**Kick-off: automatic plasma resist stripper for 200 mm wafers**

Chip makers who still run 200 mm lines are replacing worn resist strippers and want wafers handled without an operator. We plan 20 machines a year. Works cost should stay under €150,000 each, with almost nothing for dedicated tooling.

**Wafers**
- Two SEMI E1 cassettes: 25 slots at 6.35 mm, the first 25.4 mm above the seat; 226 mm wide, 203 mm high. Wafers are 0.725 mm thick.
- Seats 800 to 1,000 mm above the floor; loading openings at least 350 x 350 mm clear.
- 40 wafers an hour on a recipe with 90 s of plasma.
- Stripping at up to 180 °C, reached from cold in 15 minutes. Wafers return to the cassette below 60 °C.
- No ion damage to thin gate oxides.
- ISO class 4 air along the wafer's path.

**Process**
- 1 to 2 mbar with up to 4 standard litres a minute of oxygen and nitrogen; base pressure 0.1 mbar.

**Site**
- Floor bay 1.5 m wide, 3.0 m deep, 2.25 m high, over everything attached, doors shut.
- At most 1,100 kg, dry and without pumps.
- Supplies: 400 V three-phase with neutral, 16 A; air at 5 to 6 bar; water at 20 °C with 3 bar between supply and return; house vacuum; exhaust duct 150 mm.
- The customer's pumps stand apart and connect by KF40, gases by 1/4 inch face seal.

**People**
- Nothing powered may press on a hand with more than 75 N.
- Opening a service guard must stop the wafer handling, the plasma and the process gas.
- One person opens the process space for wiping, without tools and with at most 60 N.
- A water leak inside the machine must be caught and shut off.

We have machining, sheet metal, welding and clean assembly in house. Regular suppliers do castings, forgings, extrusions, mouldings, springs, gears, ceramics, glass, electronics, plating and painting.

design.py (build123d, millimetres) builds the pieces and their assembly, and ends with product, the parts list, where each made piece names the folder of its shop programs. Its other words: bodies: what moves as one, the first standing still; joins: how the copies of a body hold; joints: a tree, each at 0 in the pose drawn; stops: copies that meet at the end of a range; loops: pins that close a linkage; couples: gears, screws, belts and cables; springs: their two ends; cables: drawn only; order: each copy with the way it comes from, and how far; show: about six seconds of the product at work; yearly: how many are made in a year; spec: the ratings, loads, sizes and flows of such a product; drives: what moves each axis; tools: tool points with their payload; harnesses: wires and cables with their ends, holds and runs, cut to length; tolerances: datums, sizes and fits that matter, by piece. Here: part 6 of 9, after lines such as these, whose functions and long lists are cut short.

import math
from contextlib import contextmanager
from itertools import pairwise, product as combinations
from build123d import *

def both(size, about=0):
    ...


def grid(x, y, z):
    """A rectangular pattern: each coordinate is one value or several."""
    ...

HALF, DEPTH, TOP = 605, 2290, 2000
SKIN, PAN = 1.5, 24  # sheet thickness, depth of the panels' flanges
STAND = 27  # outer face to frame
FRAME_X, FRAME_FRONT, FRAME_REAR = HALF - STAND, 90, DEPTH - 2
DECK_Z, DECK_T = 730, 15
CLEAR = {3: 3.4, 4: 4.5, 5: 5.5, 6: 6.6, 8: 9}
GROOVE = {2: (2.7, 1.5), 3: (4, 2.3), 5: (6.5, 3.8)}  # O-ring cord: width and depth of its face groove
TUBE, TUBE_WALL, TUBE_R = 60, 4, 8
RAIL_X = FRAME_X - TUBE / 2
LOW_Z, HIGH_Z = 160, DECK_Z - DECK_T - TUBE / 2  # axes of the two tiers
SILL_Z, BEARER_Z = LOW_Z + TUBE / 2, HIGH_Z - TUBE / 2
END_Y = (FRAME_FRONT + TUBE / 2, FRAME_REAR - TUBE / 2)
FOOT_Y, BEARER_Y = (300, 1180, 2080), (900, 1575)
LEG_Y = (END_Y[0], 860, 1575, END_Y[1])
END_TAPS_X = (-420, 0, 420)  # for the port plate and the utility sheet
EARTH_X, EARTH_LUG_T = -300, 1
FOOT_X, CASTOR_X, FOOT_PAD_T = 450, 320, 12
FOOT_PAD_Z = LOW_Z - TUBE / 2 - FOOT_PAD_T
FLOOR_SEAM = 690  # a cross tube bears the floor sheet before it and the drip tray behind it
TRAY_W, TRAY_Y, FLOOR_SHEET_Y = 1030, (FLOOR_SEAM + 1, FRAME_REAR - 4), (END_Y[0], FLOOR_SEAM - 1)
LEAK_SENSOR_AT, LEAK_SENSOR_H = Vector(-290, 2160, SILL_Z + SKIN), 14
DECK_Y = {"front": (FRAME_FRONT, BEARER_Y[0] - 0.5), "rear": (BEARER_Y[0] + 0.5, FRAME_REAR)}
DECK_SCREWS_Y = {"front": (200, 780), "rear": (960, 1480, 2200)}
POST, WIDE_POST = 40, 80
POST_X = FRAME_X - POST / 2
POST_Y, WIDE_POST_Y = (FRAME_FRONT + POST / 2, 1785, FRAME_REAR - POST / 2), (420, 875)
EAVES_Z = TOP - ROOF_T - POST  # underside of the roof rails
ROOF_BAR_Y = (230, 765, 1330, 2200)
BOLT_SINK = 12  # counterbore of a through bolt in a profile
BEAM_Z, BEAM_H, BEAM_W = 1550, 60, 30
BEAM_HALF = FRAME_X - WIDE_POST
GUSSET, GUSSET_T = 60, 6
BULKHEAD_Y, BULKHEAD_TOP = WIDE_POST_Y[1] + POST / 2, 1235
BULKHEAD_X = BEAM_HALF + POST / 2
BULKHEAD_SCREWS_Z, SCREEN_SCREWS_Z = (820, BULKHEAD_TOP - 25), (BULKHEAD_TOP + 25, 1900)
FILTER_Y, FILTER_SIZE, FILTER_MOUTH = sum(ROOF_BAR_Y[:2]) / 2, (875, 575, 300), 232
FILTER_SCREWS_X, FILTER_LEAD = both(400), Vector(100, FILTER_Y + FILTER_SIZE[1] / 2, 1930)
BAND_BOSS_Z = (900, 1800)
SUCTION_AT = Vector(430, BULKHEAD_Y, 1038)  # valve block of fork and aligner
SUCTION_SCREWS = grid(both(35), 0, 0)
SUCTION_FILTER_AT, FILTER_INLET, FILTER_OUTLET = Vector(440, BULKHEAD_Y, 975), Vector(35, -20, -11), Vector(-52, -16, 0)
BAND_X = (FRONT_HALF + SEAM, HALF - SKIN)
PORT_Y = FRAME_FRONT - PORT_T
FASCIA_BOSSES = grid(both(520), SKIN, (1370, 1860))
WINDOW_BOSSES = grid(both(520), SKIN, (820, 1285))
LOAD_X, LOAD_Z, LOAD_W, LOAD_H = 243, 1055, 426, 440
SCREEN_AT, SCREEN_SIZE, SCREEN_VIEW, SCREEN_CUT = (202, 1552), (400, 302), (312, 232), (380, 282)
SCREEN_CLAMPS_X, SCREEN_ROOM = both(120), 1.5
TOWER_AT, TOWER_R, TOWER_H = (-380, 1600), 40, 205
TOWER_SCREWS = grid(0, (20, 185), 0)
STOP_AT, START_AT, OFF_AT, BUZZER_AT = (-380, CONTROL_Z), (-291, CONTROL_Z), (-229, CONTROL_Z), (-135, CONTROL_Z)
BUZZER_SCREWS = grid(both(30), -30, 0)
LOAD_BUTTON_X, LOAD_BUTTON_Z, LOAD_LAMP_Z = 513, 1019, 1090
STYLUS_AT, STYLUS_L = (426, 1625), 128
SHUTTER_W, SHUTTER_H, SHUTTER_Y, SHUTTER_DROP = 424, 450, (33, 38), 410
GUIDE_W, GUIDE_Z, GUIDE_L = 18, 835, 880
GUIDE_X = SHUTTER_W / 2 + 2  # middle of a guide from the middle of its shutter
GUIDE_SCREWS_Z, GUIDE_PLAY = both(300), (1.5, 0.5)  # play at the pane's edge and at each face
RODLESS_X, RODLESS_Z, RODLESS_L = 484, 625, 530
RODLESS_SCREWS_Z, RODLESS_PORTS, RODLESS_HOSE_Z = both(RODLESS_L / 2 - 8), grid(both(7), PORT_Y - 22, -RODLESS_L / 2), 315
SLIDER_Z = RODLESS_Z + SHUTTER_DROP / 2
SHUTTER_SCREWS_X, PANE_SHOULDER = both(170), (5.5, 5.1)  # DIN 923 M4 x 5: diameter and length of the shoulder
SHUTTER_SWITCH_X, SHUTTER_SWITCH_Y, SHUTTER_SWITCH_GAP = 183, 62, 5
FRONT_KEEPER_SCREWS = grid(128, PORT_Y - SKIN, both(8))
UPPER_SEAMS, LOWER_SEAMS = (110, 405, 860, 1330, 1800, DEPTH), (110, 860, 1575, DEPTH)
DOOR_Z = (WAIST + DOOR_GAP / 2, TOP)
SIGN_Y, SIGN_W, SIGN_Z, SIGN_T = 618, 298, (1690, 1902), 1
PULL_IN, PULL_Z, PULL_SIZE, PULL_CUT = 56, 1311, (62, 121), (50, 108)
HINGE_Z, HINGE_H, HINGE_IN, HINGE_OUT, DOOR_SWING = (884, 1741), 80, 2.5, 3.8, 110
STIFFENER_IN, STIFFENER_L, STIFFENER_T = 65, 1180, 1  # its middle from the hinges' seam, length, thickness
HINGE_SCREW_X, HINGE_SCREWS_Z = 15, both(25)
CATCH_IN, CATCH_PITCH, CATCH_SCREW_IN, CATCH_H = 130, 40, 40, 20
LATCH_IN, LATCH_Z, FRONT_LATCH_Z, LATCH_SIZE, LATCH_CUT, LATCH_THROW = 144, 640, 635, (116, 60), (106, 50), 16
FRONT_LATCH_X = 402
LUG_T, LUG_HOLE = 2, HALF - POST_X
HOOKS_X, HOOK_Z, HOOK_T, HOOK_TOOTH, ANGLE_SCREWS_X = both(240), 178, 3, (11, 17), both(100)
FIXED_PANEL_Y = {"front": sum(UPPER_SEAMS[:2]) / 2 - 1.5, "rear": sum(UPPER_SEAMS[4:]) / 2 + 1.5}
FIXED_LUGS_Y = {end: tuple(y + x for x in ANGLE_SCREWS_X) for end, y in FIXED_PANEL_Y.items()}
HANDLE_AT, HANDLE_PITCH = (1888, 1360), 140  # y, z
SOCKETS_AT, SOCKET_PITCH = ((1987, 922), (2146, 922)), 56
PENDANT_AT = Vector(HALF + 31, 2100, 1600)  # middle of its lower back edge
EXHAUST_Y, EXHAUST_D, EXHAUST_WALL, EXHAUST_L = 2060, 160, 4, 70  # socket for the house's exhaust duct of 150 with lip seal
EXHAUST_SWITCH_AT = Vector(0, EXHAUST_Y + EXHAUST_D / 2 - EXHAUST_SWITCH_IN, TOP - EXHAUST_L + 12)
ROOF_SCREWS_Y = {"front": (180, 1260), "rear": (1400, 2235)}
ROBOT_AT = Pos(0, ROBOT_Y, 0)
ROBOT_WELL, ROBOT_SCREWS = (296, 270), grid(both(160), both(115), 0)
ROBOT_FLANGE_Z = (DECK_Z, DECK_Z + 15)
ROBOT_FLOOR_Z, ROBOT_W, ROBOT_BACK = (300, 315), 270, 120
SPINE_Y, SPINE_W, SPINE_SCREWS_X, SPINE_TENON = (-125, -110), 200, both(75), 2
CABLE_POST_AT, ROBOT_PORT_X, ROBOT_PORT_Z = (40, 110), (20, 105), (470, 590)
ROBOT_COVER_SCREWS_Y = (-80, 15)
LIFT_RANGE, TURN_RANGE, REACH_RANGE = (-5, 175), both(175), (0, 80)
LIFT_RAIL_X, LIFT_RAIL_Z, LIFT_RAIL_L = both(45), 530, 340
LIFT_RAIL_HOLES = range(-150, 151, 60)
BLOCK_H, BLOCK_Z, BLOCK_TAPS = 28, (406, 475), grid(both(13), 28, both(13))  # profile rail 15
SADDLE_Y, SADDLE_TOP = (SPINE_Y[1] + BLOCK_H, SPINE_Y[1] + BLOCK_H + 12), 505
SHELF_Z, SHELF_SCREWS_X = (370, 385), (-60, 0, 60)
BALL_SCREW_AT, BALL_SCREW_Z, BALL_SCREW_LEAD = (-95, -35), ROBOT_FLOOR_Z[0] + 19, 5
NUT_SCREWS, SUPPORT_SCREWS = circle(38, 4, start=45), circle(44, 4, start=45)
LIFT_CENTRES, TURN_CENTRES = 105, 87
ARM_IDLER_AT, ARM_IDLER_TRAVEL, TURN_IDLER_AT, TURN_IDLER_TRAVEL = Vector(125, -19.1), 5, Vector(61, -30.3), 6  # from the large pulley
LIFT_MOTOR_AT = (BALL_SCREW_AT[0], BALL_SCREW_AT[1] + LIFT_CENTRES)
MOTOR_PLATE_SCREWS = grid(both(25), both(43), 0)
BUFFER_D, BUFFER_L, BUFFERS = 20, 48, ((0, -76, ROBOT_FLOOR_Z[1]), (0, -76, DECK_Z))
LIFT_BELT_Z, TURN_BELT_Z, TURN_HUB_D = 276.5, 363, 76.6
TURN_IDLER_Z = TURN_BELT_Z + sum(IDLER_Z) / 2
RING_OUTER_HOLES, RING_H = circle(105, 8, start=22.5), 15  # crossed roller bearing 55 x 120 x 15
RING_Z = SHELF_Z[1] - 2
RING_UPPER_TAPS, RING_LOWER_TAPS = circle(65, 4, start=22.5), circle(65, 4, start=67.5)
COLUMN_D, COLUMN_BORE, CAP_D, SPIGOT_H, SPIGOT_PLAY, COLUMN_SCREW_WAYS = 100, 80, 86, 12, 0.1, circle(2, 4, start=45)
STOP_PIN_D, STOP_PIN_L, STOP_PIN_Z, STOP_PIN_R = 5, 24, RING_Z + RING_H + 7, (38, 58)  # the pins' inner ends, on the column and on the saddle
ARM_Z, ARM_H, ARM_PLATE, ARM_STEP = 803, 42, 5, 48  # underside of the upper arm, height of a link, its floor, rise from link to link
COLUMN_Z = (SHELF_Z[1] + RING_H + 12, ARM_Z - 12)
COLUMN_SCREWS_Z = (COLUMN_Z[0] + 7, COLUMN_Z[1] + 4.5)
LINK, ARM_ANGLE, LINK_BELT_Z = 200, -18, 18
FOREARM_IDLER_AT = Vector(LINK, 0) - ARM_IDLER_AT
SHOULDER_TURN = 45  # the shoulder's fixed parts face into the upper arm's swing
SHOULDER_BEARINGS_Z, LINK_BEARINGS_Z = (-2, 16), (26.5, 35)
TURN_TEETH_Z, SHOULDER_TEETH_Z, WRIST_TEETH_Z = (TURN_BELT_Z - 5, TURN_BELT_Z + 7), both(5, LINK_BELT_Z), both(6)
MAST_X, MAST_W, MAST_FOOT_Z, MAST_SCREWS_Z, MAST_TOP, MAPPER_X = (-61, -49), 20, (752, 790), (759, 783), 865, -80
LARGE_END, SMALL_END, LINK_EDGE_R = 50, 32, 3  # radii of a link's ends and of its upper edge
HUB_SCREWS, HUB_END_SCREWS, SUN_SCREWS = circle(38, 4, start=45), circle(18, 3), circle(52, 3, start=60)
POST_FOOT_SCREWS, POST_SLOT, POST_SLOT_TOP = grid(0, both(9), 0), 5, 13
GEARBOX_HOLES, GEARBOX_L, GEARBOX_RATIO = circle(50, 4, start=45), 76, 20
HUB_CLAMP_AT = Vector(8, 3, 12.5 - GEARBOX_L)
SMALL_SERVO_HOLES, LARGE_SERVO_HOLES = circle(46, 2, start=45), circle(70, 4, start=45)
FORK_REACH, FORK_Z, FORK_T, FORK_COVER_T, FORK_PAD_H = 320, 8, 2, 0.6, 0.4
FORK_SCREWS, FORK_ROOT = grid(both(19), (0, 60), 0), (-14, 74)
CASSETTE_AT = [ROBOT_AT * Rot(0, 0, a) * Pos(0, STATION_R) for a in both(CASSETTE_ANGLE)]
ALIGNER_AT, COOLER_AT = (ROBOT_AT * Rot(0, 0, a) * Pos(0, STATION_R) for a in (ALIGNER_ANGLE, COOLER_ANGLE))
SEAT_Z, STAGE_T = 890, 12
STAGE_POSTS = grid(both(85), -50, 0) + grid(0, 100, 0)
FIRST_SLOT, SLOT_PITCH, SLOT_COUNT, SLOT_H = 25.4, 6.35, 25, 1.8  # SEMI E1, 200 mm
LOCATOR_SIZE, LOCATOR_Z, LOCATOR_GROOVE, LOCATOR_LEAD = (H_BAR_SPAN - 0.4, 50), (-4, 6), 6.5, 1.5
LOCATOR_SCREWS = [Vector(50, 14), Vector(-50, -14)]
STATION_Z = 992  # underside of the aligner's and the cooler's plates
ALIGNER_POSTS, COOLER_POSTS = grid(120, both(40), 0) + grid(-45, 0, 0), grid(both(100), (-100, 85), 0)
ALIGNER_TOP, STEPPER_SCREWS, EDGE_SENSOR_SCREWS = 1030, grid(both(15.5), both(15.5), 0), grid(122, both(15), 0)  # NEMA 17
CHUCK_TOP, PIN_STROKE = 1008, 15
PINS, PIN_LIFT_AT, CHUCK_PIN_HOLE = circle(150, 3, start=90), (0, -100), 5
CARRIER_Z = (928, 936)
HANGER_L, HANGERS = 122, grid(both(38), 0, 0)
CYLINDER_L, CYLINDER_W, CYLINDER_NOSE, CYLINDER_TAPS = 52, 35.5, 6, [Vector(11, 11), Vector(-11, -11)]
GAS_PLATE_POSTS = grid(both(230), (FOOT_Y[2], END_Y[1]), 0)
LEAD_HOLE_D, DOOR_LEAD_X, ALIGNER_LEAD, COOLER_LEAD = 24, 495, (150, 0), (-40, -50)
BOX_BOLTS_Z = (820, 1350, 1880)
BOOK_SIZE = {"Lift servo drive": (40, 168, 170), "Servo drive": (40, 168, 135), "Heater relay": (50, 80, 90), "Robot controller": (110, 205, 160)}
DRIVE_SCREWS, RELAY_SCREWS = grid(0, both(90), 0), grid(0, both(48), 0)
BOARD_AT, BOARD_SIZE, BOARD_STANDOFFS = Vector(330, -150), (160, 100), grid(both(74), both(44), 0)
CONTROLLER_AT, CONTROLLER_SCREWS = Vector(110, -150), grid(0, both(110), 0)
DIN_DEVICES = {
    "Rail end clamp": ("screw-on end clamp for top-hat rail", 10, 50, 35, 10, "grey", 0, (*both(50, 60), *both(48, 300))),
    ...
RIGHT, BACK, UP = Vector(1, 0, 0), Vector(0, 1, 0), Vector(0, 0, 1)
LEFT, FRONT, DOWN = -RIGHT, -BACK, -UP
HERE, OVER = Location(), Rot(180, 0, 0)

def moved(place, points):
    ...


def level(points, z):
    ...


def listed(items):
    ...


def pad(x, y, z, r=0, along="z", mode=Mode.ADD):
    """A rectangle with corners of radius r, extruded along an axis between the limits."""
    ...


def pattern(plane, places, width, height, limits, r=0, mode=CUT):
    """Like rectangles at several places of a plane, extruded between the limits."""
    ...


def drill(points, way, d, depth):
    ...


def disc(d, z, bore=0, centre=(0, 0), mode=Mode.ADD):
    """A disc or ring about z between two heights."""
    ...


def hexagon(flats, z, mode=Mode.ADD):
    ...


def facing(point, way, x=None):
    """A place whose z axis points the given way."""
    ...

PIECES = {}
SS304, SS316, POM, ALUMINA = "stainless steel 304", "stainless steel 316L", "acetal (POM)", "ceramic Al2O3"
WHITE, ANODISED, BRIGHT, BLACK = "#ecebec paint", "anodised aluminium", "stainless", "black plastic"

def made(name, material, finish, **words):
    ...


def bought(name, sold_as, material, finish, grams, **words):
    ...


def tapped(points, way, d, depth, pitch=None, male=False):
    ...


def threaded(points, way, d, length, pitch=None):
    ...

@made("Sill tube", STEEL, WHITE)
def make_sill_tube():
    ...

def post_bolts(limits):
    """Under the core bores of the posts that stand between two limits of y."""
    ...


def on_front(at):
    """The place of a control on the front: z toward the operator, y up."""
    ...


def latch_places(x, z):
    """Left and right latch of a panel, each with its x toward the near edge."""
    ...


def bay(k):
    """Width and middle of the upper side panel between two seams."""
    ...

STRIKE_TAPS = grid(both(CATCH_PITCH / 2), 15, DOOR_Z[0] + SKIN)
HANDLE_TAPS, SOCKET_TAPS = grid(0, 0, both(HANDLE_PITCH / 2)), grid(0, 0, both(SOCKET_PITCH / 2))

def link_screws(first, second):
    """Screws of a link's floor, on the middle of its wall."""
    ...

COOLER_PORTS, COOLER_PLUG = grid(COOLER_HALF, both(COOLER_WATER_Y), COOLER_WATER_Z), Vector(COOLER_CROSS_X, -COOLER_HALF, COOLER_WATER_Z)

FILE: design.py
for device, (sold_as, _, _, _, grams, colour, _, _) in DIN_DEVICES.items():
    PIECES[device] = {"bought": sold_as, "material": "PA6 V0", "finish": f"{colour} plastic", "grams": grams}


def book_unit(width, height, depth, screws):
    with BuildPart() as unit:
        pad(width, 2 * screws[1].Y + 14, (0, 3), 3)
        pad(width, height, (3, depth), 2)
        pattern(Plane.XY, grid(0, (-0.3 * height, 0, 0.3 * height), 0), 0.4 * width, 0.18 * height, (depth - 6, depth))  # sockets
        drill(screws, UP, CLEAR[4], 3)
    return unit.part


@bought("Lift servo drive", "book-size servo amplifier 400 W with safe torque off, 230 V 2.8 A", "PC-ABS V0", "dark grey plastic", 1000)
def make_lift_servo_drive():
    return book_unit(*BOOK_SIZE["Lift servo drive"], DRIVE_SCREWS)


@bought("Servo drive", "book-size servo amplifier 100 W with safe torque off, 230 V 0.9 A", "PC-ABS V0", "dark grey plastic", 800)
def make_servo_drive():
    return book_unit(*BOOK_SIZE["Servo drive"], DRIVE_SCREWS)


@bought("Heater relay", "solid state relay 25 A on heat sink, control 24 V DC", "aluminium", "black anodised", 380)
def make_heater_relay():
    return book_unit(*BOOK_SIZE["Heater relay"], RELAY_SCREWS)


@bought("Robot controller", "robot motion controller, 4 axes, pendant port, 24 V 20 W", "aluminium", "grey paint", 1800)
def make_robot_controller():
    return book_unit(*BOOK_SIZE["Robot controller"], CONTROLLER_SCREWS)


@bought("Board standoff", "hexagon standoff M3 x 10, male and female", "brass C360", "nickel", 2, threads=threaded((0, 0, 0), DOWN, 3, 5) + tapped((0, 0, 10), DOWN, 3, 7))
def make_board_standoff():
    with BuildPart() as standoff:
        hexagon(5.5, (0, 10))
        disc(3, (-5, 0))
        drill((0, 0, 10), DOWN, 3, 7)
    return standoff.part


@made("Interlock board", "FR4", "green")
def make_interlock_board():
    with BuildPart() as board:
        pad(*BOARD_SIZE, (0, 1.6), 2)
        drill(BOARD_STANDOFFS, UP, 3.2, 1.6)
    return board.part


# ---------------------------------------------------------------- Assembly

PLACES, BODIES = {}, {"frame": []}
JOINS, JOINTS, STOPS, COUPLES, LOOPS, SPRINGS, DRIVES, CABLES, MATES = ([] for _ in range(9))
BENCHES = [[]]  # the order of assembly, and above it the groups that are being built aside
SCREWS = {"Cap": "ISO4762", "Button": "ISO7380", "Countersunk": "ISO10642", "Set": "ISO4026", "Vented": "vented socket cap screw"}


class Site:
    """A module's own coordinates and the body that it belongs to. Pieces are put on it in the order of assembly."""

    def __init__(self, place=HERE, body="frame"):
        self.place, self.body = place, body

    def at(self, place):
        return Site(self.place * place, self.body)

    def on(self, body):
        return Site(self.place, body)

    def point(self, point):
        return [round(v, 4) for v in (self.place * Pos(Vector(point))).position]

    def way(self, way):
        return [round(v, 7) for v in (self.place * Pos(Vector(way))).position - self.place.position]

    def copy(self, piece, place=HERE):
        PLACES.setdefault(piece, []).append(self.place * (place if isinstance(place, Location) else Pos(Vector(place))))
        BODIES.setdefault(self.body, []).append(name := f"{piece}-{len(PLACES[piece])}")
        return name

    def step(self, names, way=UP, travel=60, path=None, **words):
        if "in_place" not in words:
            words |= {"path": [self.way(move) for move in path]} if path else {"from": self.way(way), "travel": travel}
        BENCHES[-1].append({"put": names, **words})
        return names

    def put(self, piece, places=HERE, way=UP, travel=60, join=None, **words):
        """One step: a copy at each place. join is (kind, copy, ...)."""
        names = self.step([self.copy(piece, place) for place in listed(places)], way, travel, **words)
        if join:
            JOINS.extend([name, other, join[0]] for name in names for other in join[1:])
        return names if isinstance(places, list) else names[0]

    def unit(self, parts, way=UP, travel=60, **words):
        """One step: the parts of a bought unit, each a piece or (piece, body)."""
        return self.step([self.copy(p) if isinstance(p, str) else self.on(p[1]).copy(p[0]) for p in parts], way, travel, **words)

    def screw(self, kind, d, length, points, way=UP, travel=0, then=()):
        """Screws whose heads bear at the points and look the given way; then is the rest of their way out."""
        PIECES[name := f"{kind} screw M{d}x{length}"] = {"bought": f"{SCREWS[kind]} M{d}x{length}", "material": SS304, "finish": BRIGHT}
        if kind == "Vented":
            PIECES[name]["threads"] = threaded((0, 0, 0), DOWN, d, length)
        travel = travel or length + 2
        return self.put(name, [facing(p, way) for p in listed(points)], way, travel, path=then and [way * travel, *then])

    def corner_screws(self, d, length, points, way):
        """Cap screws of a flange, each brought in from the side."""
        for p in points:
            self.screw("Cap", d, length, p, way, then=[Vector(p.X, p.Y).normalized() * 12])

    def o_ring(self, bore, cord, place, sunk=0, rubber="FKM", **words):
        """An O-ring in the groove of the face whose normal is the place's z."""
        PIECES[name := f"O-ring {bore}x{cord}"] = {"bought": f"ORING {bore}x{cord}", "material": f"rubber {rubber}", "finish": "black rubber"}
        return self.at(place).put(name, (0, 0, -(sunk or GROOVE[cord][1] / 2)), UP, 10, **words)

    def joint(self, name, kind, moves, at, axis, limits=None, **words):
        JOINTS.append({"name": name, "type": kind, "on": self.body, "moves": moves, "at": self.point(at), "axis": self.way(axis), **({"range": list(limits)} if limits else {}), **words})
        return name

    @contextmanager
    def group(self, name, way=UP, travel=60, **words):
        """What is put inside is built aside, and then fitted as one."""
        BENCHES.append([])
        yield self
        steps = BENCHES.pop()
        BENCHES[-1].append({"group": name, "steps": steps})
        self.step(["@" + name], way, travel, **words)


def join(kind, name, *others):
    JOINS.extend([name, other, kind] for other in others)


def drive(joint, by, rated, peak, speed, brake=False):
    DRIVES.append({"joint": joint, "by": list(by), "rated": rated, "peak": peak, "speed": speed, "brake": brake})


def copies(piece, shape):
    return [place * shape for place in PLACES[piece]]


MACHINE = Site()
SIDES = {"right": 1, "left": -1}
HOOKS, EARTH_TABS, PUMP_PORTS = {}, {}, {}


def fit_base_frame():
    m = MACHINE
    sills = m.put("Sill tube", grid(both(RAIL_X), 0, LOW_Z))
    lower_ends = m.put("End tube", [Pos(0, y, LOW_Z) * Rot(0, 0, a) for y, a in zip(END_Y, (0, 180))], travel=70, join=("weld", *sills))
    crosses = m.put("Cross tube", grid(0, (*FOOT_Y, FLOOR_SEAM), LOW_Z), travel=70, join=("weld", *sills))
    m.put("Floor sheet", (0, 0, SILL_Z), join=("weld", lower_ends[0], crosses[0], crosses[-1]))
    pads = [m.at(Pos(0, y, LOW_Z - TUBE / 2) * Rot(0, 0, a)) for y in FOOT_Y for a in (0, 180)]
    for k, site in enumerate(pads):
        site.put("Foot plate", way=DOWN, join=("weld", crosses[k // 2]))
    uprights, tops = {}, []
    for side, sill in zip((-1, 1), sills):
        uprights[side] = m.put("Upright tube", grid(side * RAIL_X, LEG_Y, 0), join=("weld", sill))
        tops.append(m.put("Deck tube", (side * RAIL_X, 0, HIGH_Z), join=("weld", *uprights[side])))
    with m.group("drip tray"):
        tray = m.put("Drip tray", join=("weld", *crosses[1:], lower_ends[1]))
        m.put("Drip tray end", grid(0, (TRAY_Y[0] - SKIN, TRAY_Y[1]), 0), join=("weld", tray))
        m.put("Gas panel post", level(GAS_PLATE_POSTS, SILL_Z + SKIN), join=("weld", tray))
    ends = m.put("End tube", [Pos(0, y, HIGH_Z) * Rot(0, 0, a) for y, a in zip(END_Y, (0, 180))], travel=70, join=("weld", *tops))
    bearers = m.put("Cross tube", grid(0, BEARER_Y, HIGH_Z), travel=70, join=("weld", *tops))
    m.put("Cable tray", way=DOWN, join=("weld", *bearers, ends[1]))
    m.put("Earth screw", facing((-EARTH_X, FRAME_REAR - TUBE - EARTH_LUG_T, HIGH_Z), FRONT), FRONT)
    for side, sill in zip((-1, 1), sills):
        for k, (front, rear) in enumerate(zip(LOWER_SEAMS, LOWER_SEAMS[1:])):
            wall, half = side_wall(side, (front + rear) / 2), (rear - front) / 2
            for end, place in zip((-1, 1), latch_places(half - LATCH_IN, LATCH_Z)):
                upright = uprights[side][k + (end == side)]
                if upright not in uprights[side][1:-1]:
                    wall.put("Latch keeper", place, FRONT, join=("weld", upright))
                elif end == side:
                    wall.put("Double latch keeper", place, FRONT, join=("weld", upright))
            HOOKS[side, k] = wall.put("Panel hook", way=FRONT, join=("weld", sill))
    HOOKS["front"] = m.put("Front panel hook", way=FRONT, join=("weld", lower_ends[0]))
    m.put("Levelling foot", grid(both(FOOT_X), FOOT_Y, 0), DOWN)
    m.put("Castor", grid(both(CASTOR_X), FOOT_Y[::2], FOOT_PAD_Z), DOWN)
    m.put("Leak sensor", LEAK_SENSOR_AT, join=("glue", tray))


def fit_decks():
    m = MACHINE
    posts = {"front": {"Front post": grid(both(POST_X), POST_Y[0], 0), "Wide post": grid(both(FRAME_X - WIDE_POST / 2), WIDE_POST_Y, 0)},
             "rear": {"Post": grid(both(POST_X), POST_Y[1:], 0)}}
    for piece, end in (("Handling deck", "front"), ("Process deck", "rear")):
        with m.group(f"{end} deck", UP, 200):
            plate = m.put(piece)
            m.put(f"{end.title()} deck edge", join=("glue", plate))
            if end == "front":
                m.put("Lead hole edge", level(moved(COOLER_AT, [COOLER_LEAD]), DECK_Z), join=("glue", plate))
            for post, places in posts[end].items():
                m.put(post, places)
            m.screw("Cap", 8, 30, level(post_bolts(DECK_Y[end]), DECK_Z - DECK_T + 8.5), DOWN)
        m.screw("Cap", 8, 16, grid(both(RAIL_X), DECK_SCREWS_Y[end], DECK_Z - 8))


def slide_nuts(thread, points, face, along=UP, kind="Slot nut"):
    """Slot nuts, slid in from the open end of their profile."""
    MACHINE.put(f"{kind} M{thread}", [facing(p, face, along) for p in points], along, DEPTH)


def fit_gusset(corner, inward, way):
    site = MACHINE.at(facing(corner, way, inward))
    site.put("Gusset", way=(RIGHT + UP).normalized())
    site.screw("Cap", 6, 12, (GUSSET / 2, 0, GUSSET_T))
    site.screw("Cap", 6, 12, (GUSSET_T, 0, GUSSET / 2), RIGHT)


def fit_upper_frame():
    m = MACHINE
    for side in (-1, 1):
        slide_nuts(6, grid(side * BEAM_HALF, WIDE_POST_Y, BEAM_Z - (BEAM_H + GUSSET) / 2), LEFT * side)
        slide_nuts(6, grid(side * BEAM_HALF, WIDE_POST_Y[1], BEAM_Z + (BEAM_H + GUSSET) / 2), LEFT * side)
        slide_nuts(5, grid(side * FRAME_X, (*WIDE_POST_Y, POST_Y[1]), HINGE_Z), RIGHT * side, kind="Double slot nut")
    for z, kind in ((BULKHEAD_SCREWS_Z[0], "Slot nut"), (BULKHEAD_TOP, "Double slot nut"), (SCREEN_SCREWS_Z[1], "Slot nut")):
        slide_nuts(5, grid(both(BULKHEAD_X), BULKHEAD_Y, z), BACK, kind=kind)
    slide_nuts(8, grid(both(POST_X), FRAME_REAR, BOX_BOLTS_Z), BACK)
    for k, (y, braced) in enumerate(zip(WIDE_POST_Y, ((DOWN,), (DOWN, UP))), 1):
        with m.group(f"beam {k}", FRONT):
            m.put("Cross beam", (0, y, BEAM_Z))
            for way in braced:
                slide_nuts(6, grid(both(BEAM_HALF - GUSSET / 2), y, BEAM_Z + way.Z * BEAM_H / 2), way, RIGHT)
        for side, way in combinations((-1, 1), braced):
            fit_gusset((side * BEAM_HALF, y, BEAM_Z + way.Z * BEAM_H / 2), LEFT * side, way)
    for piece, heights in (("Bulkhead", BULKHEAD_SCREWS_Z), ("Upper bulkhead", SCREEN_SCREWS_Z)):
        m.put(piece, (0, BULKHEAD_Y, 0), UP, 1300)
        m.screw("Button", 5, 10, grid(both(BULKHEAD_X), BULKHEAD_Y + 2, heights), BACK)
    for piece, at in (("Suction valve block", SUCTION_AT), ("Suction filter", SUCTION_FILTER_AT)):
        m.put(piece, at, FRONT)
        m.screw("Button", 4, 8, [at + p + BACK * 2 for p in SUCTION_SCREWS], BACK)
    axis_z, head_z = EAVES_Z + POST / 2, EAVES_Z + POST - BOLT_SINK
    with m.group("roof frame", UP, 400):
        m.put("Eaves profile", grid(both(POST_X), 0, axis_z))
        slide_nuts(5, grid(both(POST_X), FIXED_LUGS_Y["front"] + FIXED_LUGS_Y["rear"], EAVES_Z), DOWN, BACK)
        slide_nuts(5, grid(both(POST_X), ROOF_SCREWS_Y["front"] + ROOF_SCREWS_Y["rear"], EAVES_Z + POST), UP, BACK)
        m.put("Roof bar", grid(0, ROOF_BAR_Y, axis_z))
        for side in (-1, 1):
            m.screw("Cap", 8, 45, grid(side * (FRAME_X - BOLT_SINK), ROOF_BAR_Y, axis_z), RIGHT * side)
        unit = m.at(Pos(0, FILTER_Y, EAVES_Z))
        fan = unit.unit(["Fan filter box", ("Fan filter wheel", "filter fan")], DOWN)
        m.screw("Cap", 8, 45, grid(FILTER_SCREWS_X, ROOF_BAR_Y[:2], head_z))
    m.screw("Cap", 8, 45, grid(both(POST_X), POST_Y + WIDE_POST_Y, head_z))
    drive(unit.joint("filter fan", "hinge", "filter fan", (0, 0, -126), UP), fan, 0.7, 1.2, 8400)


def side_wall(side, y):
    """A site on the outer face of a side: x along it, to the right as seen from outside, and y inward."""
    return MACHINE.at(Pos(side * HALF, y, 0) * Rot(0, 0, 90 * side))


def fit_shutters():
    m = MACHINE
    with m.group("port plate", FRONT):
        m.put("Port plate")
        for hand, side in SIDES.items():
            name, turn = f"{hand} shutter", Rot(0, 90 - 90 * side, 0)
            m.put("Slotted shutter guide", Pos(side * (LOAD_X + GUIDE_X), 0, GUIDE_Z) * turn, FRONT)
            barrel = m.at(Pos(side * RODLESS_X, 0, RODLESS_Z))
            cylinder = barrel.unit(["Shutter cylinder", ("Shutter slider", name)], FRONT)
            barrel.screw("Cap", 4, 35, grid(0, PORT_Y - 30, RODLESS_SCREWS_Z), FRONT)
            shutter = m.on(name).at(Pos(side * LOAD_X, 0, 0))
            with m.group(f"{name} bar", path=[LEFT * side * 55, FRONT * 60]):
                shutter.put("Shutter bar", Pos(0, 0, SLIDER_Z) * turn)
                m.on(name).put("Shutter interlock magnet", facing((side * SHUTTER_SWITCH_X, SHUTTER_Y[1] + 9, SLIDER_Z), BACK), BACK)
            m.put("Shutter interlock switch", facing((side * SHUTTER_SWITCH_X, SHUTTER_SWITCH_Y, SLIDER_Z), FRONT), BACK)
            shutter.screw("Cap", 4, 12, grid(side * (RODLESS_X - LOAD_X), SHUTTER_Y[1] + 3, both(7, SLIDER_Z)), FRONT)
            m.put("Shutter guide", Pos(side * (LOAD_X - GUIDE_X), 0, GUIDE_Z) * turn * Rot(0, 180, 0), FRONT)
            m.screw("Button", 5, 16, grid(both(GUIDE_X + 3, side * LOAD_X), FRAME_FRONT, [GUIDE_Z + z for z in GUIDE_SCREWS_Z]), BACK)
            with m.group(f"{name} pane", UP, SHUTTER_H + 30):
                pane = shutter.put("Shutter pane")
                shutter.put("Shutter edge", join=("glue", pane))
            shutter.put("Pane shoulder screw", [facing(p, FRONT) for p in grid(SHUTTER_SCREWS_X, SHUTTER_Y[1], SLIDER_Z)], FRONT, 14)
            drive(m.joint(name, "slide", name, (side * RODLESS_X, PORT_Y - 12, SLIDER_Z), DOWN, (0, SHUTTER_DROP)), cylinder, 56, 68, 200, True)
        for place in latch_places(FRONT_LATCH_X, FRONT_LATCH_Z):
            m.put("Front latch keeper", place, FRONT)
            m.screw("Button", 4, 6, moved(place, FRONT_KEEPER_SCREWS), FRONT)
    m.screw("Button", 6, 12, grid(END_TAPS_X, PORT_Y, HIGH_Z), FRONT)


def fit_push_button(name, at, cap):
    site = MACHINE.at(on_front(at))
    site.unit(["Push button body", (cap, name)])
    site.put("Panel nut", way=DOWN)
    site.joint(name, "slide", name, (0, 0, 9), DOWN, (0, 2.5))


def fit_lift_off_panel(site, name, piece, case, latch_x, latch_z, hook):
    """The panel hangs by its rail on the hook's teeth; its bolts shoot sideways behind the keepers."""
    with site.group(name, path=[UP * 27, FRONT * 160]):
        cases, drawn_back = [], {}
        for k, place in enumerate(latch_places(latch_x, latch_z), 1):
            latch, bolt = site.at(place), f"{name} latch {k}"
            parts = [latch.copy(case), latch.on(bolt).copy("Latch bolt")]
            latch.joint(bolt, "slide", bolt, (48, 21, 0), LEFT, (0, LATCH_THROW), holds_by=parts)
            cases.append(parts[0])
            drawn_back[parts[1]] = latch.way(LEFT * LATCH_THROW)
        site.step(cases + list(drawn_back))
        panel = site.put(piece, way=BACK, join=("snap", *cases), aside=drawn_back)
        join("rests", site.put("Hanging rail", way=BACK, join=("weld", panel)), hook)


def screw_from_inside(length, bosses, y=FRAME_FRONT):
    """Screws into the bosses of the front, brought in through the open sides."""
    for side in (-1, 1):
        MACHINE.screw("Cap", 6, length, [(p.X, y, p.Z) for p in bosses if p.X * side > 0], BACK, 65, [RIGHT * side * 150])


def fit_front():
    m = MACHINE
    with m.group("surround", FRONT, 150):
        kick = m.put("Kick strip")
        for side in (-1, 1):
            band = m.put("Surround band", (side * sum(BAND_X) / 2, 0, 0), RIGHT * side, join=("weld", kick))
            m.put("Front boss", [facing(p, BACK) for p in grid(side * POST_X, SKIN, BAND_BOSS_Z)], BACK, join=("weld", band))
            m.put("Surround cheek", (side * (HALF - SKIN / 2), 0, 0), RIGHT * side, join=("weld", band))
    screw_from_inside(45, grid(both(POST_X), 0, BAND_BOSS_Z), FRAME_FRONT + POST - BOLT_SINK)
    fit_lift_off_panel(m, "front panel", "Lower front panel", "Front latch case", FRONT_LATCH_X, FRONT_LATCH_Z, HOOKS["front"])
    with m.group("load panel", FRONT, 120):
        panel = m.put("Load panel")
        m.put("Front boss", [facing(p, BACK) for p in WINDOW_BOSSES], BACK, join=("weld", panel))
        for piece, angles, half in (("Level reveal", (0, 180), LOAD_H / 2), ("Upright reveal", (90, 270), LOAD_W / 2)):
            m.put(piece, [Pos(x, 0, LOAD_Z) * Rot(0, a, 0) * Pos(0, 0, -half) for x in both(LOAD_X) for a in angles], BACK, join=("weld", panel))
        for hand, side in SIDES.items():
            fit_push_button(f"{hand} load button", (side * LOAD_BUTTON_X, LOAD_BUTTON_Z), "Green button cap")
            lamp = m.at(on_front((side * LOAD_BUTTON_X, LOAD_LAMP_Z)))
            lamp.put("Load lamp")
            lamp.put("Panel nut", way=DOWN)
    screw_from_inside(16, WINDOW_BOSSES)
    with m.group("fascia", FRONT, 150):
        fascia = m.put("Fascia")
        m.put("Front boss", [facing(p, BACK) for p in FASCIA_BOSSES], BACK, join=("weld", fascia))
        screen = m.at(on_front(SCREEN_AT))
        housing, glass = screen.unit(["Touch panel housing", "Touch panel screen"], travel=80)
        join("glue", glass, housing)
        for angle in (0, 180):
            screen.at(Rot(0, 0, angle)).put("Touch panel clamp", grid(SCREEN_CLAMPS_X, SCREEN_CUT[1] / 2, 0), BACK, 12, join=("clamp", housing))
        tower = m.at(on_front(TOWER_AT))
        tower.unit(["Signal light body", "Signal light lens"])
        tower.screw("Button", 4, 8, level(TOWER_SCREWS, -SKIN), DOWN)
        buzzer = m.at(on_front(BUZZER_AT))
        buzzer.put("Buzzer")
        buzzer.screw("Button", 4, 8, level(BUZZER_SCREWS, -SKIN), DOWN)
        stop = m.at(on_front(STOP_AT))
        parts = stop.unit(["Stop button guard", "Stop button body", ("Stop button head", "emergency stop")])
        stop.put("Stop button nut", way=DOWN)
        stop.joint("emergency stop", "slide", "emergency stop", (0, 0, 13), DOWN, (0, 5), holds_by=parts[1:])
        fit_push_button("start button", START_AT, "Green button cap")
        fit_push_button("off button", OFF_AT, "Red button cap")
        pen = m.at(on_front(STYLUS_AT))
        join("glue", pen.unit(["Stylus holder", "Stylus"])[0], fascia)
    screw_from_inside(16, FASCIA_BOSSES)
    tether = [((-4, 80, 9), (-1, -1, 0.3)), ((-22, 35, 15), (-0.4, -1, 0)), ((-38, -10, 15), (0.3, -1, 0)), ((-26, -18, 15), (1, 0.6, 0)), ((-6, 6, 12), (1, 1, 0))]
    CABLES.append({"d": 3, "finish": "black rubber", "through": [["frame", pen.point(p), pen.way(w)] for p, w in tether]})


def unhook(wall, hinge, free):
    """A door's pin, and its way off the hinges: opened, lifted and drawn away."""
    pin = hinge + Vector(free * HINGE_IN, -HINGE_OUT)
    return pin, {"turn": {"at": wall.point(pin), "axis": wall.way(DOWN * free), "angle": 90}, "path": [UP * 25, FRONT * 100]}


def fit_side_door(side, name, k, piece, free):
    """free is the side of the opening edge as seen from outside."""
    width, middle = bay(k)
    wall, hand = side_wall(side, middle), "Left" if free > 0 else "Right"
    door, hinges = wall.on(name), grid(-free * width / 2, 0, HINGE_Z)
    leaves = wall.put(f"{hand} hinge frame leaf", hinges, FRONT)
    wall.screw("Button", 5, 10, [p + q for p in hinges for q in grid(free * HINGE_SCREW_X, STAND - 2.5, HINGE_SCREWS_Z)], FRONT)
    catch = Pos(free * (width / 2 - CATCH_IN), 0, 0)
    switch = wall.put("Door interlock switch", catch)
    wall.at(catch).screw("Cap", 4, 20, grid(both(CATCH_PITCH / 2), CATCH_SCREW_IN, DECK_Z + CATCH_H - 8), travel=40)
    pin, way_off = unhook(wall, hinges[0], free)
    with wall.group(name, **way_off):
        panel = door.put(piece)
        door.put("Door stiffener", (free * (STIFFENER_IN - width / 2), 0, 0), BACK, join=("weld", panel))
        door.put(f"{hand} hinge door leaf", hinges, LEFT * free, join=("weld", panel))
        door.put("Door pull", (free * (width / 2 - PULL_IN), 0, PULL_Z), FRONT, join=("snap", panel))
        magnet = door.put("Door interlock magnet", catch, BACK)
        door.at(catch).screw("Button", 4, 8, level(STRIKE_TAPS, DOOR_Z[0]), DOWN)
        if "window" in piece:
            tape = door.put("Door pane tape", way=BACK, join=("glue", panel))
            door.put("Door pane", way=BACK, join=("glue", tape))
            if side > 0:
                door.put("Warning plate", (SIGN_Y - middle, 0, 0), FRONT, join=("glue", panel))
    wall.joint(name, "hinge", name, pin, DOWN * free, (0, DOOR_SWING), lifts_off=True, holds_by=[magnet, switch])
    STOPS.extend([{"joint": name, "at": 0, "between": [magnet, switch]}, {"joint": name, "at": DOOR_SWING, "between": [panel, leaves[0]]}])


def fit_fixed_panel(side, name, piece, middle):
    wall = side_wall(side, middle)
    with wall.group(name, FRONT, 100):
        panel = wall.put(piece)
        wall.put("Panel angle", [Pos(0, 0, DECK_Z), Pos(0, 0, EAVES_Z) * Rot(0, 180, 0)], BACK, join=("weld", panel))
        if piece == "Window panel":
            tape = wall.put("Panel pane tape", way=BACK, join=("glue", panel))
            wall.put("Panel pane", way=BACK, join=("glue", tape))
        if piece == "Pendant panel":
            MACHINE.put("Pendant cradle", PENDANT_AT, RIGHT, join=("weld", panel))
            for fitting, (y, z), taps in [("Panel handle", HANDLE_AT, HANDLE_TAPS)] + [("Pendant socket", at, SOCKET_TAPS) for at in SOCKETS_AT]:
                wall.put(fitting, (y - middle, 0, z), FRONT)
                wall.screw("Button", 4, 8, moved(Pos(y - middle, SKIN, z), taps), BACK)
    by_next_door = [BACK * 130, RIGHT * side * math.copysign(400, DEPTH / 2 - middle), FRONT * 300]
    for z, way in ((DECK_Z + LUG_T, UP), (EAVES_Z - LUG_T, DOWN)):
        wall.screw("Button", 5, 10, grid(ANGLE_SCREWS_X, LUG_HOLE, z), way, abs(z - PULL_Z), by_next_door)


def fit_sides_and_roof():
    for hand, side in SIDES.items():
        for k, (front, rear) in enumerate(zip(LOWER_SEAMS, LOWER_SEAMS[1:]), 1):
            half, piece = (rear - front) / 2, "Long lower panel" if k == 1 else "Lower panel"
            fit_lift_off_panel(side_wall(side, front + half), f"{hand} panel {k}", piece, "Latch case", half - LATCH_IN, LATCH_Z, HOOKS[side, k - 1])
        fit_fixed_panel(side, f"{hand} window panel", "Window panel", FIXED_PANEL_Y["front"])
        fit_fixed_panel(side, f"{hand} rear panel", "Pendant panel" if side > 0 else "Rear side panel", FIXED_PANEL_Y["rear"])
        hung = {1: "Left hung door", -1: "Right hung door"}
        fit_side_door(side, f"{hand} robot door", 1, f"{hand.title()} window door", side)
        fit_side_door(side, f"{hand} chamber door", 2, hung[side], side)
        fit_side_door(side, f"{hand} service door", 3, hung[-side], -side)
    MACHINE.put("Front roof")
    with MACHINE.group("rear roof", UP, 100):
        sheet = MACHINE.put("Rear roof")
        MACHINE.put("Exhaust collar", (0, EXHAUST_Y, 0), DOWN, join=("weld", sheet))
        MACHINE.put("Exhaust switch", facing(EXHAUST_SWITCH_AT, FRONT), BACK)
    MACHINE.screw("Button", 5, 10, grid(both(POST_X), ROOF_SCREWS_Y["front"] + ROOF_SCREWS_Y["rear"], TOP))
    parts = MACHINE.at(Pos(PENDANT_AT)).unit(["Pendant case", "Pendant keypad", "Pendant stop button"], path=[UP * 20, RIGHT * 80])
    join("rests", parts[0], "Pendant cradle-1")
    MACHINE.put("Pendant lead", PENDANT_AT, in_place="wound")
    MACHINE.put("Pendant plug", PENDANT_AT, DOWN)


def fit_servo_gear(site, rotor, output):
    """Gearbox and motor behind the site's plane, the output toward +z. Gives the motor's and the gearbox's copies."""
    gear = site.unit(["Gearbox housing", ("Gearbox output shaft", output), ("Gearbox input hub", rotor)], DOWN, 40)
    site.corner_screws(3, 12, level(GEARBOX_HOLES, -5), DOWN)
    back = site.at(Pos(0, 0, -GEARBOX_L))
    motor = back.unit(["Servo motor housing", ("Servo motor shaft", rotor)], DOWN, 40)
    back.corner_screws(4, 12, level(SMALL_SERVO_HOLES, -5), DOWN)
    site.on(rotor).screw("Cap", 3, 8, HUB_CLAMP_AT, BACK, 30)
    join("clamp", gear[2], motor[1])
    site.joint(rotor, "hinge", rotor, (0, 0, -GEARBOX_L), UP)
    return motor, gear


def fit_pulley(site, piece, bore, way):
    name = site.put(piece, way=way, travel=30)
    site.screw("Set", 4, 8, (bore / 2 + 8, 0, 0), RIGHT)
    return name


def fit_arm_bearing(site, housing, z, way, inner_body):
    """Gives the inner ring."""
    outer, inner = site.at(Pos(0, 0, z)).unit(["Arm bearing outer ring", ("Arm bearing inner ring", inner_body)], way, 40)
    join("press", outer, housing)
    return inner


def fit_link_end(site, link, body, pulley):
    """Bearings, hub and pulley at a link's far end. Gives the pulley."""
    site.put("Bearing snap ring", travel=15, join=("snap", link))
    rings = [fit_arm_bearing(site, link, z, way, body) for z, way in zip(LINK_BEARINGS_Z, (DOWN, UP))]
    site.on(body).put("Joint hub", join=("press", *rings))
    wheel = site.on(body).put(pulley, (0, 0, LINK_BELT_Z), DOWN)
    site.on(body).screw("Cap", 3, 16, level(HUB_END_SCREWS, LINK_BELT_Z - 2), DOWN)
    return wheel


def fit_arm_idler(site, at):
    """Its screw is reached from below, so the belt is tensioned with the link closed."""
    site.put("Belt idler", at + UP * ARM_PLATE)
    site.screw("Button", 5, 10, at, DOWN)


def fit_arm(robot):
    """Two equal links whose belts, 2:1 and 1:2, keep the fork on a straight line."""
    column = robot.on("robot column")
    upper = robot.on("upper arm").at(Pos(0, 0, ARM_Z) * Rot(0, 0, ARM_ANGLE))
    elbow = upper.at(Pos(LINK, 0) * Rot(0, 0, 180 - 2 * ARM_ANGLE))
    fore = elbow.on("forearm").at(Pos(0, 0, ARM_STEP))
    wrist = fore.at(Pos(LINK, 0) * Rot(0, 0, ARM_ANGLE - 180))
    hand = wrist.on("hand").at(Pos(0, 0, ARM_STEP))
    shoulder = upper.on("robot column").at(Rot(0, 0, SHOULDER_TURN))
    sun = shoulder.put("Shoulder pulley")
    rings = [fit_arm_bearing(shoulder, sun, SHOULDER_BEARINGS_Z[1], DOWN, "upper arm")]
    shoulder.put("Bearing spacer", way=DOWN)
    rings.append(fit_arm_bearing(shoulder, sun, SHOULDER_BEARINGS_Z[0], DOWN, "upper arm"))
    shoulder.on("upper arm").put("Shoulder hub", join=("press", *rings))
    link = upper.put("Upper arm")
    upper.screw("Button", 4, 12, level(HUB_SCREWS, ARM_H))
    elbow_wheel = fit_link_end(elbow, link, "forearm", "Elbow pulley")
    upper_belt = upper.put("Arm belt", (0, 0, LINK_BELT_Z), in_place="wound")
    with upper.group("upper arm floor", DOWN, 100):
        upper.put("Upper arm floor")
        upper.put("Elbow post", (LINK, 0, 0))
        upper.screw("Cap", 3, 10, moved(Pos(LINK, 0), POST_FOOT_SCREWS), DOWN)
        fit_arm_idler(upper, ARM_IDLER_AT)
    upper.screw("Cap", 3, 10, level(link_screws(LARGE_END, SMALL_END), 3), DOWN)
    with fore.group("forearm floor"):
        fore.put("Forearm floor")
        fit_arm_idler(fore, FOREARM_IDLER_AT)
    fore.screw("Button", 4, 10, level(HUB_SCREWS, ARM_PLATE))
    post_wheel = fit_pulley(upper.at(Pos(LINK, 0, ARM_STEP + LINK_BELT_Z)), "Small pulley", 10, UP)
    fore_belt = fore.put("Arm belt", Pos(LINK, 0, LINK_BELT_Z) * Rot(0, 0, 180), in_place="wound")
    with fore.group("forearm"):  # its flangeless pulley drops into the belt, which is not yet tensioned
        wrist_wheel = fit_link_end(wrist, fore.put("Forearm"), "hand", "Wrist pulley")
    fore.screw("Cap", 3, 10, level(link_screws(SMALL_END, LARGE_END), 3), DOWN)
    with hand.group("wrist block"):
        hand.put("Wrist block")
        hand.put("Hose barb", way=DOWN)
    hand.screw("Cap", 4, 8, level(HUB_SCREWS, FORK_Z - 4.4))
    cap = column.at(Rot(0, 0, ARM_ANGLE + SHOULDER_TURN))
    cap.put("Column cap", way=DOWN)
    cap.screw("Cap", 4, 12, level(SUN_SCREWS, COLUMN_Z[1] + 5), DOWN)
    motor, gear = fit_servo_gear(cap.at(Pos(0, 0, COLUMN_Z[1])), "reach rotor", "upper arm")
    upper.screw("Cap", 4, 12, (0, 0, 19))
    drive(column.joint("reach", "hinge", "upper arm", (0, 0, ARM_Z + 10), UP, REACH_RANGE), motor, 6, 18, 180)
    upper.joint("elbow", "hinge", "forearm", (LINK, 0, 33), UP, (-2 * REACH_RANGE[1], 0))
    fore.joint("wrist", "hinge", "hand", (LINK, 0, 33), UP, REACH_RANGE)
    COUPLES.extend([
        {"follows": "reach rotor", "drive": "reach", "ratio": GEARBOX_RATIO, "between": [gear[2], gear[1]], "unit": True},
        {"follows": "elbow", "drive": "reach", "ratio": -2, "between": [elbow_wheel, sun], "belt": upper_belt},
        {"follows": "wrist", "drive": "elbow", "ratio": -0.5, "between": [wrist_wheel, post_wheel], "belt": fore_belt}])
    return hand.at(Pos(0, 0, FORK_Z))


def fit_column_screws(column, z):
    for way in COLUMN_SCREW_WAYS:
        column.screw("Countersunk", 4, 16, way * COLUMN_D / 2 + UP * z, way)

def fit_robot():
    robot = MACHINE.at(ROBOT_AT)
    carriage, column = robot.on("robot carriage"), robot.on("robot column")
    spine_middle, floor_z = sum(SPINE_Y) / 2, ROBOT_FLOOR_Z[0]
    with robot.group("robot", UP, 520):
        robot.put("Robot floor")
        robot.put("Robot spine")
        robot.screw("Cap", 6, 20, grid(SPINE_SCREWS_X, spine_middle, floor_z + 7), DOWN)
        for x in LIFT_RAIL_X:
            rail = [robot.copy("Lift rail", (x, SPINE_Y[1], LIFT_RAIL_Z))]
            robot.step(rail, BACK)
            robot.screw("Cap", 4, 20, grid(x, SPINE_Y[1] + 9.7, [LIFT_RAIL_Z + z for z in LIFT_RAIL_HOLES]), BACK)
            carriage.put("Lift rail carriage", grid(x, SPINE_Y[1], BLOCK_Z), UP, 400)
        spindle = robot.at(Pos(*BALL_SCREW_AT, BALL_SCREW_Z))
        spindle.unit(["Screw support housing", ("Screw support inner", "lift screw")], DOWN)
        spindle.screw("Cap", 4, 20, level(SUPPORT_SCREWS, -29), DOWN)
        ball_screw = robot.step([spindle.on("lift screw").copy("Lift ball screw"), carriage.copy("Lift ball nut", (*BALL_SCREW_AT, SHELF_Z[0]))])
        spindle.on("lift screw").put("Screw lock nut", way=DOWN)
        spindle.on("lift screw").put("Lift screw key", way=BACK, travel=20)
        robot.put("Lift buffer", BUFFERS[0])
        with robot.group("lift carriage", UP, 400):
            carriage.put("Lift shelf")
            saddle = carriage.put("Lift saddle", way=FRONT)
            carriage.screw("Cap", 6, 20, grid(SHELF_SCREWS_X, SADDLE_Y[0] + 6, sum(SHELF_Z) / 2), FRONT)
        carriage.screw("Cap", 4, 12, [Vector(p.X + q.X, SADDLE_Y[1] - 4.4, p.Z + q.Z) for p in grid(LIFT_RAIL_X, 0, BLOCK_Z) for q in BLOCK_TAPS], BACK)
        carriage.screw("Cap", 5, 20, moved(Pos(*BALL_SCREW_AT, SHELF_Z[0] - 10), NUT_SCREWS), DOWN)
        plate = robot.at(Pos(*LIFT_MOTOR_AT, floor_z))
        with plate.group("lift motor", DOWN, 160):
            plate.put("Lift motor plate")
            lift_motor = plate.at(Rot(0, 0, 180) * OVER).unit(["Lift motor housing", ("Lift motor shaft", "lift rotor")], DOWN)
            plate.corner_screws(5, 16, level(LARGE_SERVO_HOLES, 7.5), UP)
        plate.screw("Cap", 5, 16, level(MOTOR_PLATE_SCREWS, -8), DOWN)
        lift_wheels = [fit_pulley(robot.on(body).at(Pos(*at, LIFT_BELT_Z)), piece, bore, DOWN)
                       for body, at, piece, bore in (("lift rotor", LIFT_MOTOR_AT, "Lift motor pulley", 14), ("lift screw", BALL_SCREW_AT, "Lift screw pulley", 10))]
        lift_belt = robot.put("Lift belt", Pos(*BALL_SCREW_AT, LIFT_BELT_Z) * Rot(0, 0, 90), in_place="wound")
        turn_motor, turn_gear = fit_servo_gear(carriage.at(Pos(TURN_CENTRES, 0, SHELF_Z[1]) * OVER), "turn rotor", "turn shaft")
        turn_wheel = fit_pulley(robot.on("turn shaft").at(Pos(TURN_CENTRES, 0, TURN_BELT_Z) * OVER), "Turn drive pulley", 13, UP)
        robot.step([carriage.copy("Turn bearing outer ring", (0, 0, RING_Z)), column.copy("Turn bearing inner ring", (0, 0, RING_Z))])
        carriage.screw("Cap", 5, 20, level(RING_OUTER_HOLES, RING_Z + RING_H - 5.4))
        stop = carriage.put("Stop pin", facing((0, -STOP_PIN_R[1], STOP_PIN_Z), FRONT), BACK, join=("press", saddle))
        column_wheel = column.put("Turn pulley", path=[DOWN * 32, BACK * 200])
        column.screw("Cap", 5, 30, level(RING_LOWER_TAPS, TURN_TEETH_Z[0]), DOWN)
        carriage.put("Belt idler", Pos(TURN_IDLER_AT + UP * TURN_IDLER_Z) * OVER, DOWN, 30)
        carriage.screw("Cap", 5, 16, TURN_IDLER_AT + UP * SHELF_Z[1])
        turn_belt = carriage.put("Turn belt", (0, 0, TURN_BELT_Z), in_place="wound")
        with robot.group("column foot"):
            foot = column.put("Column foot")
            dog = column.put("Stop pin", facing((0, STOP_PIN_R[0], STOP_PIN_Z), BACK), BACK, join=("press", foot))
        column.screw("Cap", 5, 16, level(RING_UPPER_TAPS, RING_Z + RING_H + 8))
        column.put("Robot column")
        fit_column_screws(column, COLUMN_SCREWS_Z[0])
        with robot.group("robot flange", UP, 140):
            robot.put("Robot flange")
            robot.put("Lift buffer", Pos(BUFFERS[1]) * OVER, DOWN)
        robot.screw("Cap", 6, 20, grid(SPINE_SCREWS_X, spine_middle, ROBOT_FLANGE_Z[1] - 7))
        with robot.group("arm", UP, 200):
            hand = fit_arm(robot)
        fit_column_screws(column, COLUMN_SCREWS_Z[1])
        column.put("Mapper mast", way=LEFT)
        column.screw("Cap", 4, 16, grid(MAST_X[0] + 3, 0, MAST_SCREWS_Z), LEFT)
        column.put("Mapping sensor", (MAPPER_X, 0, MAST_TOP))
        robot.put("Hanger post", Pos(*CABLE_POST_AT, ROBOT_FLOOR_Z[1] + HANGER_L) * OVER)
        robot.put("Robot cover", way=BACK, travel=300)
        for side in (-1, 1):
            robot.screw("Button", 4, 8, grid(side * (ROBOT_W / 2 + SKIN), ROBOT_COVER_SCREWS_Y, sum(ROBOT_FLOOR_Z) / 2), RIGHT * side)
    robot.screw("Cap", 6, 20, level(ROBOT_SCREWS, ROBOT_FLANGE_Z[1] - 7))
    hand.o_ring(8, 2, HERE)
    with hand.group("fork"):
        hand.put("Fork cover", way=DOWN, join=("glue", fork := hand.put("Fork")))
    hand.put("Fork clamp plate")
    hand.screw("Button", 4, 12, level(FORK_SCREWS, FORK_T + 3))
    hand.put("Wafer", (0, FORK_REACH, FORK_T + FORK_PAD_H), join=("rests", fork))
    drive(robot.joint("lift", "slide", "robot carriage", (0, SADDLE_Y[0], sum(BLOCK_Z) / 2), UP, LIFT_RANGE), lift_motor, 1400, 4200, 250, True)
    robot.joint("lift screw", "hinge", "lift screw", (*BALL_SCREW_AT, BALL_SCREW_Z - 15), UP)
    robot.joint("lift rotor", "hinge", "lift rotor", (*LIFT_MOTOR_AT, floor_z), UP)
    drive(carriage.joint("turn", "hinge", "robot column", (0, 0, RING_Z + RING_H / 2), UP, TURN_RANGE), turn_motor, 4, 8, 240)
    STOPS.extend({"joint": "turn", "at": end, "between": [dog, stop]} for end in TURN_RANGE)
    carriage.joint("turn shaft", "hinge", "turn shaft", (TURN_CENTRES, 0, SHELF_Z[1]), UP)
    COUPLES.extend([
        {"follows": "lift screw", "drive": "lift", "ratio": -360 / BALL_SCREW_LEAD, "between": ball_screw, "unit": True},
        {"follows": "lift rotor", "drive": "lift screw", "between": lift_wheels, "belt": lift_belt},
        {"follows": "turn shaft", "drive": "turn", "between": [turn_wheel, column_wheel], "belt": turn_belt},
        {"follows": "turn rotor", "drive": "turn shaft", "ratio": -GEARBOX_RATIO, "between": [turn_gear[2], turn_gear[1]], "unit": True}])
    return hand.point((0, FORK_REACH - 55, FORK_T))


def screw_to_deck(site, points, thread=6):
    site.screw("Cap", thread, 25 if thread == 6 else 30, level(points, DECK_Z - DECK_T), DOWN, 100)


def fit_pin_cylinder(site, under, name, force=(150, 180)):
    """The pins' cylinder, hung by two posts from the face at the height under."""
    foot = site.at(Pos(*PIN_LIFT_AT, under - HANGER_L))
    foot.put("Hanger post", HANGERS, DOWN)
    cylinder = foot.unit(["Pin cylinder body", ("Pin cylinder rod", name)], DOWN)
    foot.put("Cylinder plate", way=DOWN)
    foot.screw("Cap", 6, 16, level(HANGERS, -6), DOWN)
    foot.screw("Cap", 5, 12, level(CYLINDER_TAPS, -6), DOWN)
    drive(foot.joint(name, "slide", name, (0, 0, CYLINDER_L), UP, (0, PIN_STROKE)), cylinder, *force, 30)


def fit_stations():
    for hand, place in zip(SIDES, CASSETTE_AT):
        site = MACHINE.at(place)
        with site.at(Pos(0, 0, SEAT_Z)).group(f"{hand} stage") as stage:
            stage.put("Cassette stage")
            site.put("Stage post", level(STAGE_POSTS, DECK_Z), DOWN)
            stage.put("Cassette locator")
            stage.screw("Cap", 4, 12, level(LOCATOR_SCREWS, LOCATOR_Z[1] - 4.4))
            stage.put("Cassette sensor", (0, 0, LOCATOR_Z[0]), DOWN)
        screw_to_deck(site, STAGE_POSTS)
    site = MACHINE.at(ALIGNER_AT)
    with site.at(Pos(0, 0, STATION_Z)).group("aligner") as plate:
        plate.put("Aligner plate")
        motor = plate.unit(["Aligner motor housing", ("Aligner motor shaft", "aligner")], DOWN)
        plate.screw("Cap", 3, 10, level(STEPPER_SCREWS, 6))
        plate.on("aligner").put("Aligner chuck")
        plate.on("aligner").screw("Set", 4, 8, (12, 0, 18), RIGHT)
        plate.put("Edge sensor")
        plate.screw("Cap", 4, 16, EDGE_SENSOR_SCREWS, DOWN)
        site.put("Station post", level(ALIGNER_POSTS, DECK_Z), DOWN)
    screw_to_deck(site, ALIGNER_POSTS)
    drive(plate.joint("aligner", "hinge", "aligner", (0, 0, 0), UP), motor, 0.3, 0.4, 360)
    with MACHINE.at(COOLER_AT).group("cooler") as site:
        pins = site.on("cooler pins")
        site.put("Cooling plate")
        site.put("Water fitting", [facing(p, RIGHT) for p in COOLER_PORTS], RIGHT)
        site.put("Water plug", facing(COOLER_PLUG, FRONT), FRONT)
        fit_pin_cylinder(site, STATION_Z, "cooler pins", (60, 63))  # at 2 bar, as a hand can reach it
        carrier = pins.put("Pin carrier", way=BACK, travel=250)
        pins.screw("Cap", 6, 16, (*PIN_LIFT_AT, CARRIER_Z[1]))
        pins.put("Lift pin", PINS, UP, 90, join=("rests", carrier))
        site.put("Station post", level(COOLER_POSTS, DECK_Z), DOWN)
    screw_to_deck(site, COOLER_POSTS)  # bedded in sealant, as holes of theirs lie forward of the drip tray


def load_cassettes():
    for k, place in enumerate(CASSETTE_AT, 1):
        site = MACHINE.at(place * Pos(0, 0, SEAT_Z))
        with site.group(f"cassette {k}"):
            cassette = site.put("Cassette", join=("rests", f"Cassette stage-{k}"))
            site.put("Wafer", (0, 0, FIRST_SLOT - SLOT_H / 2), FRONT, 200, join=("rests", cassette))
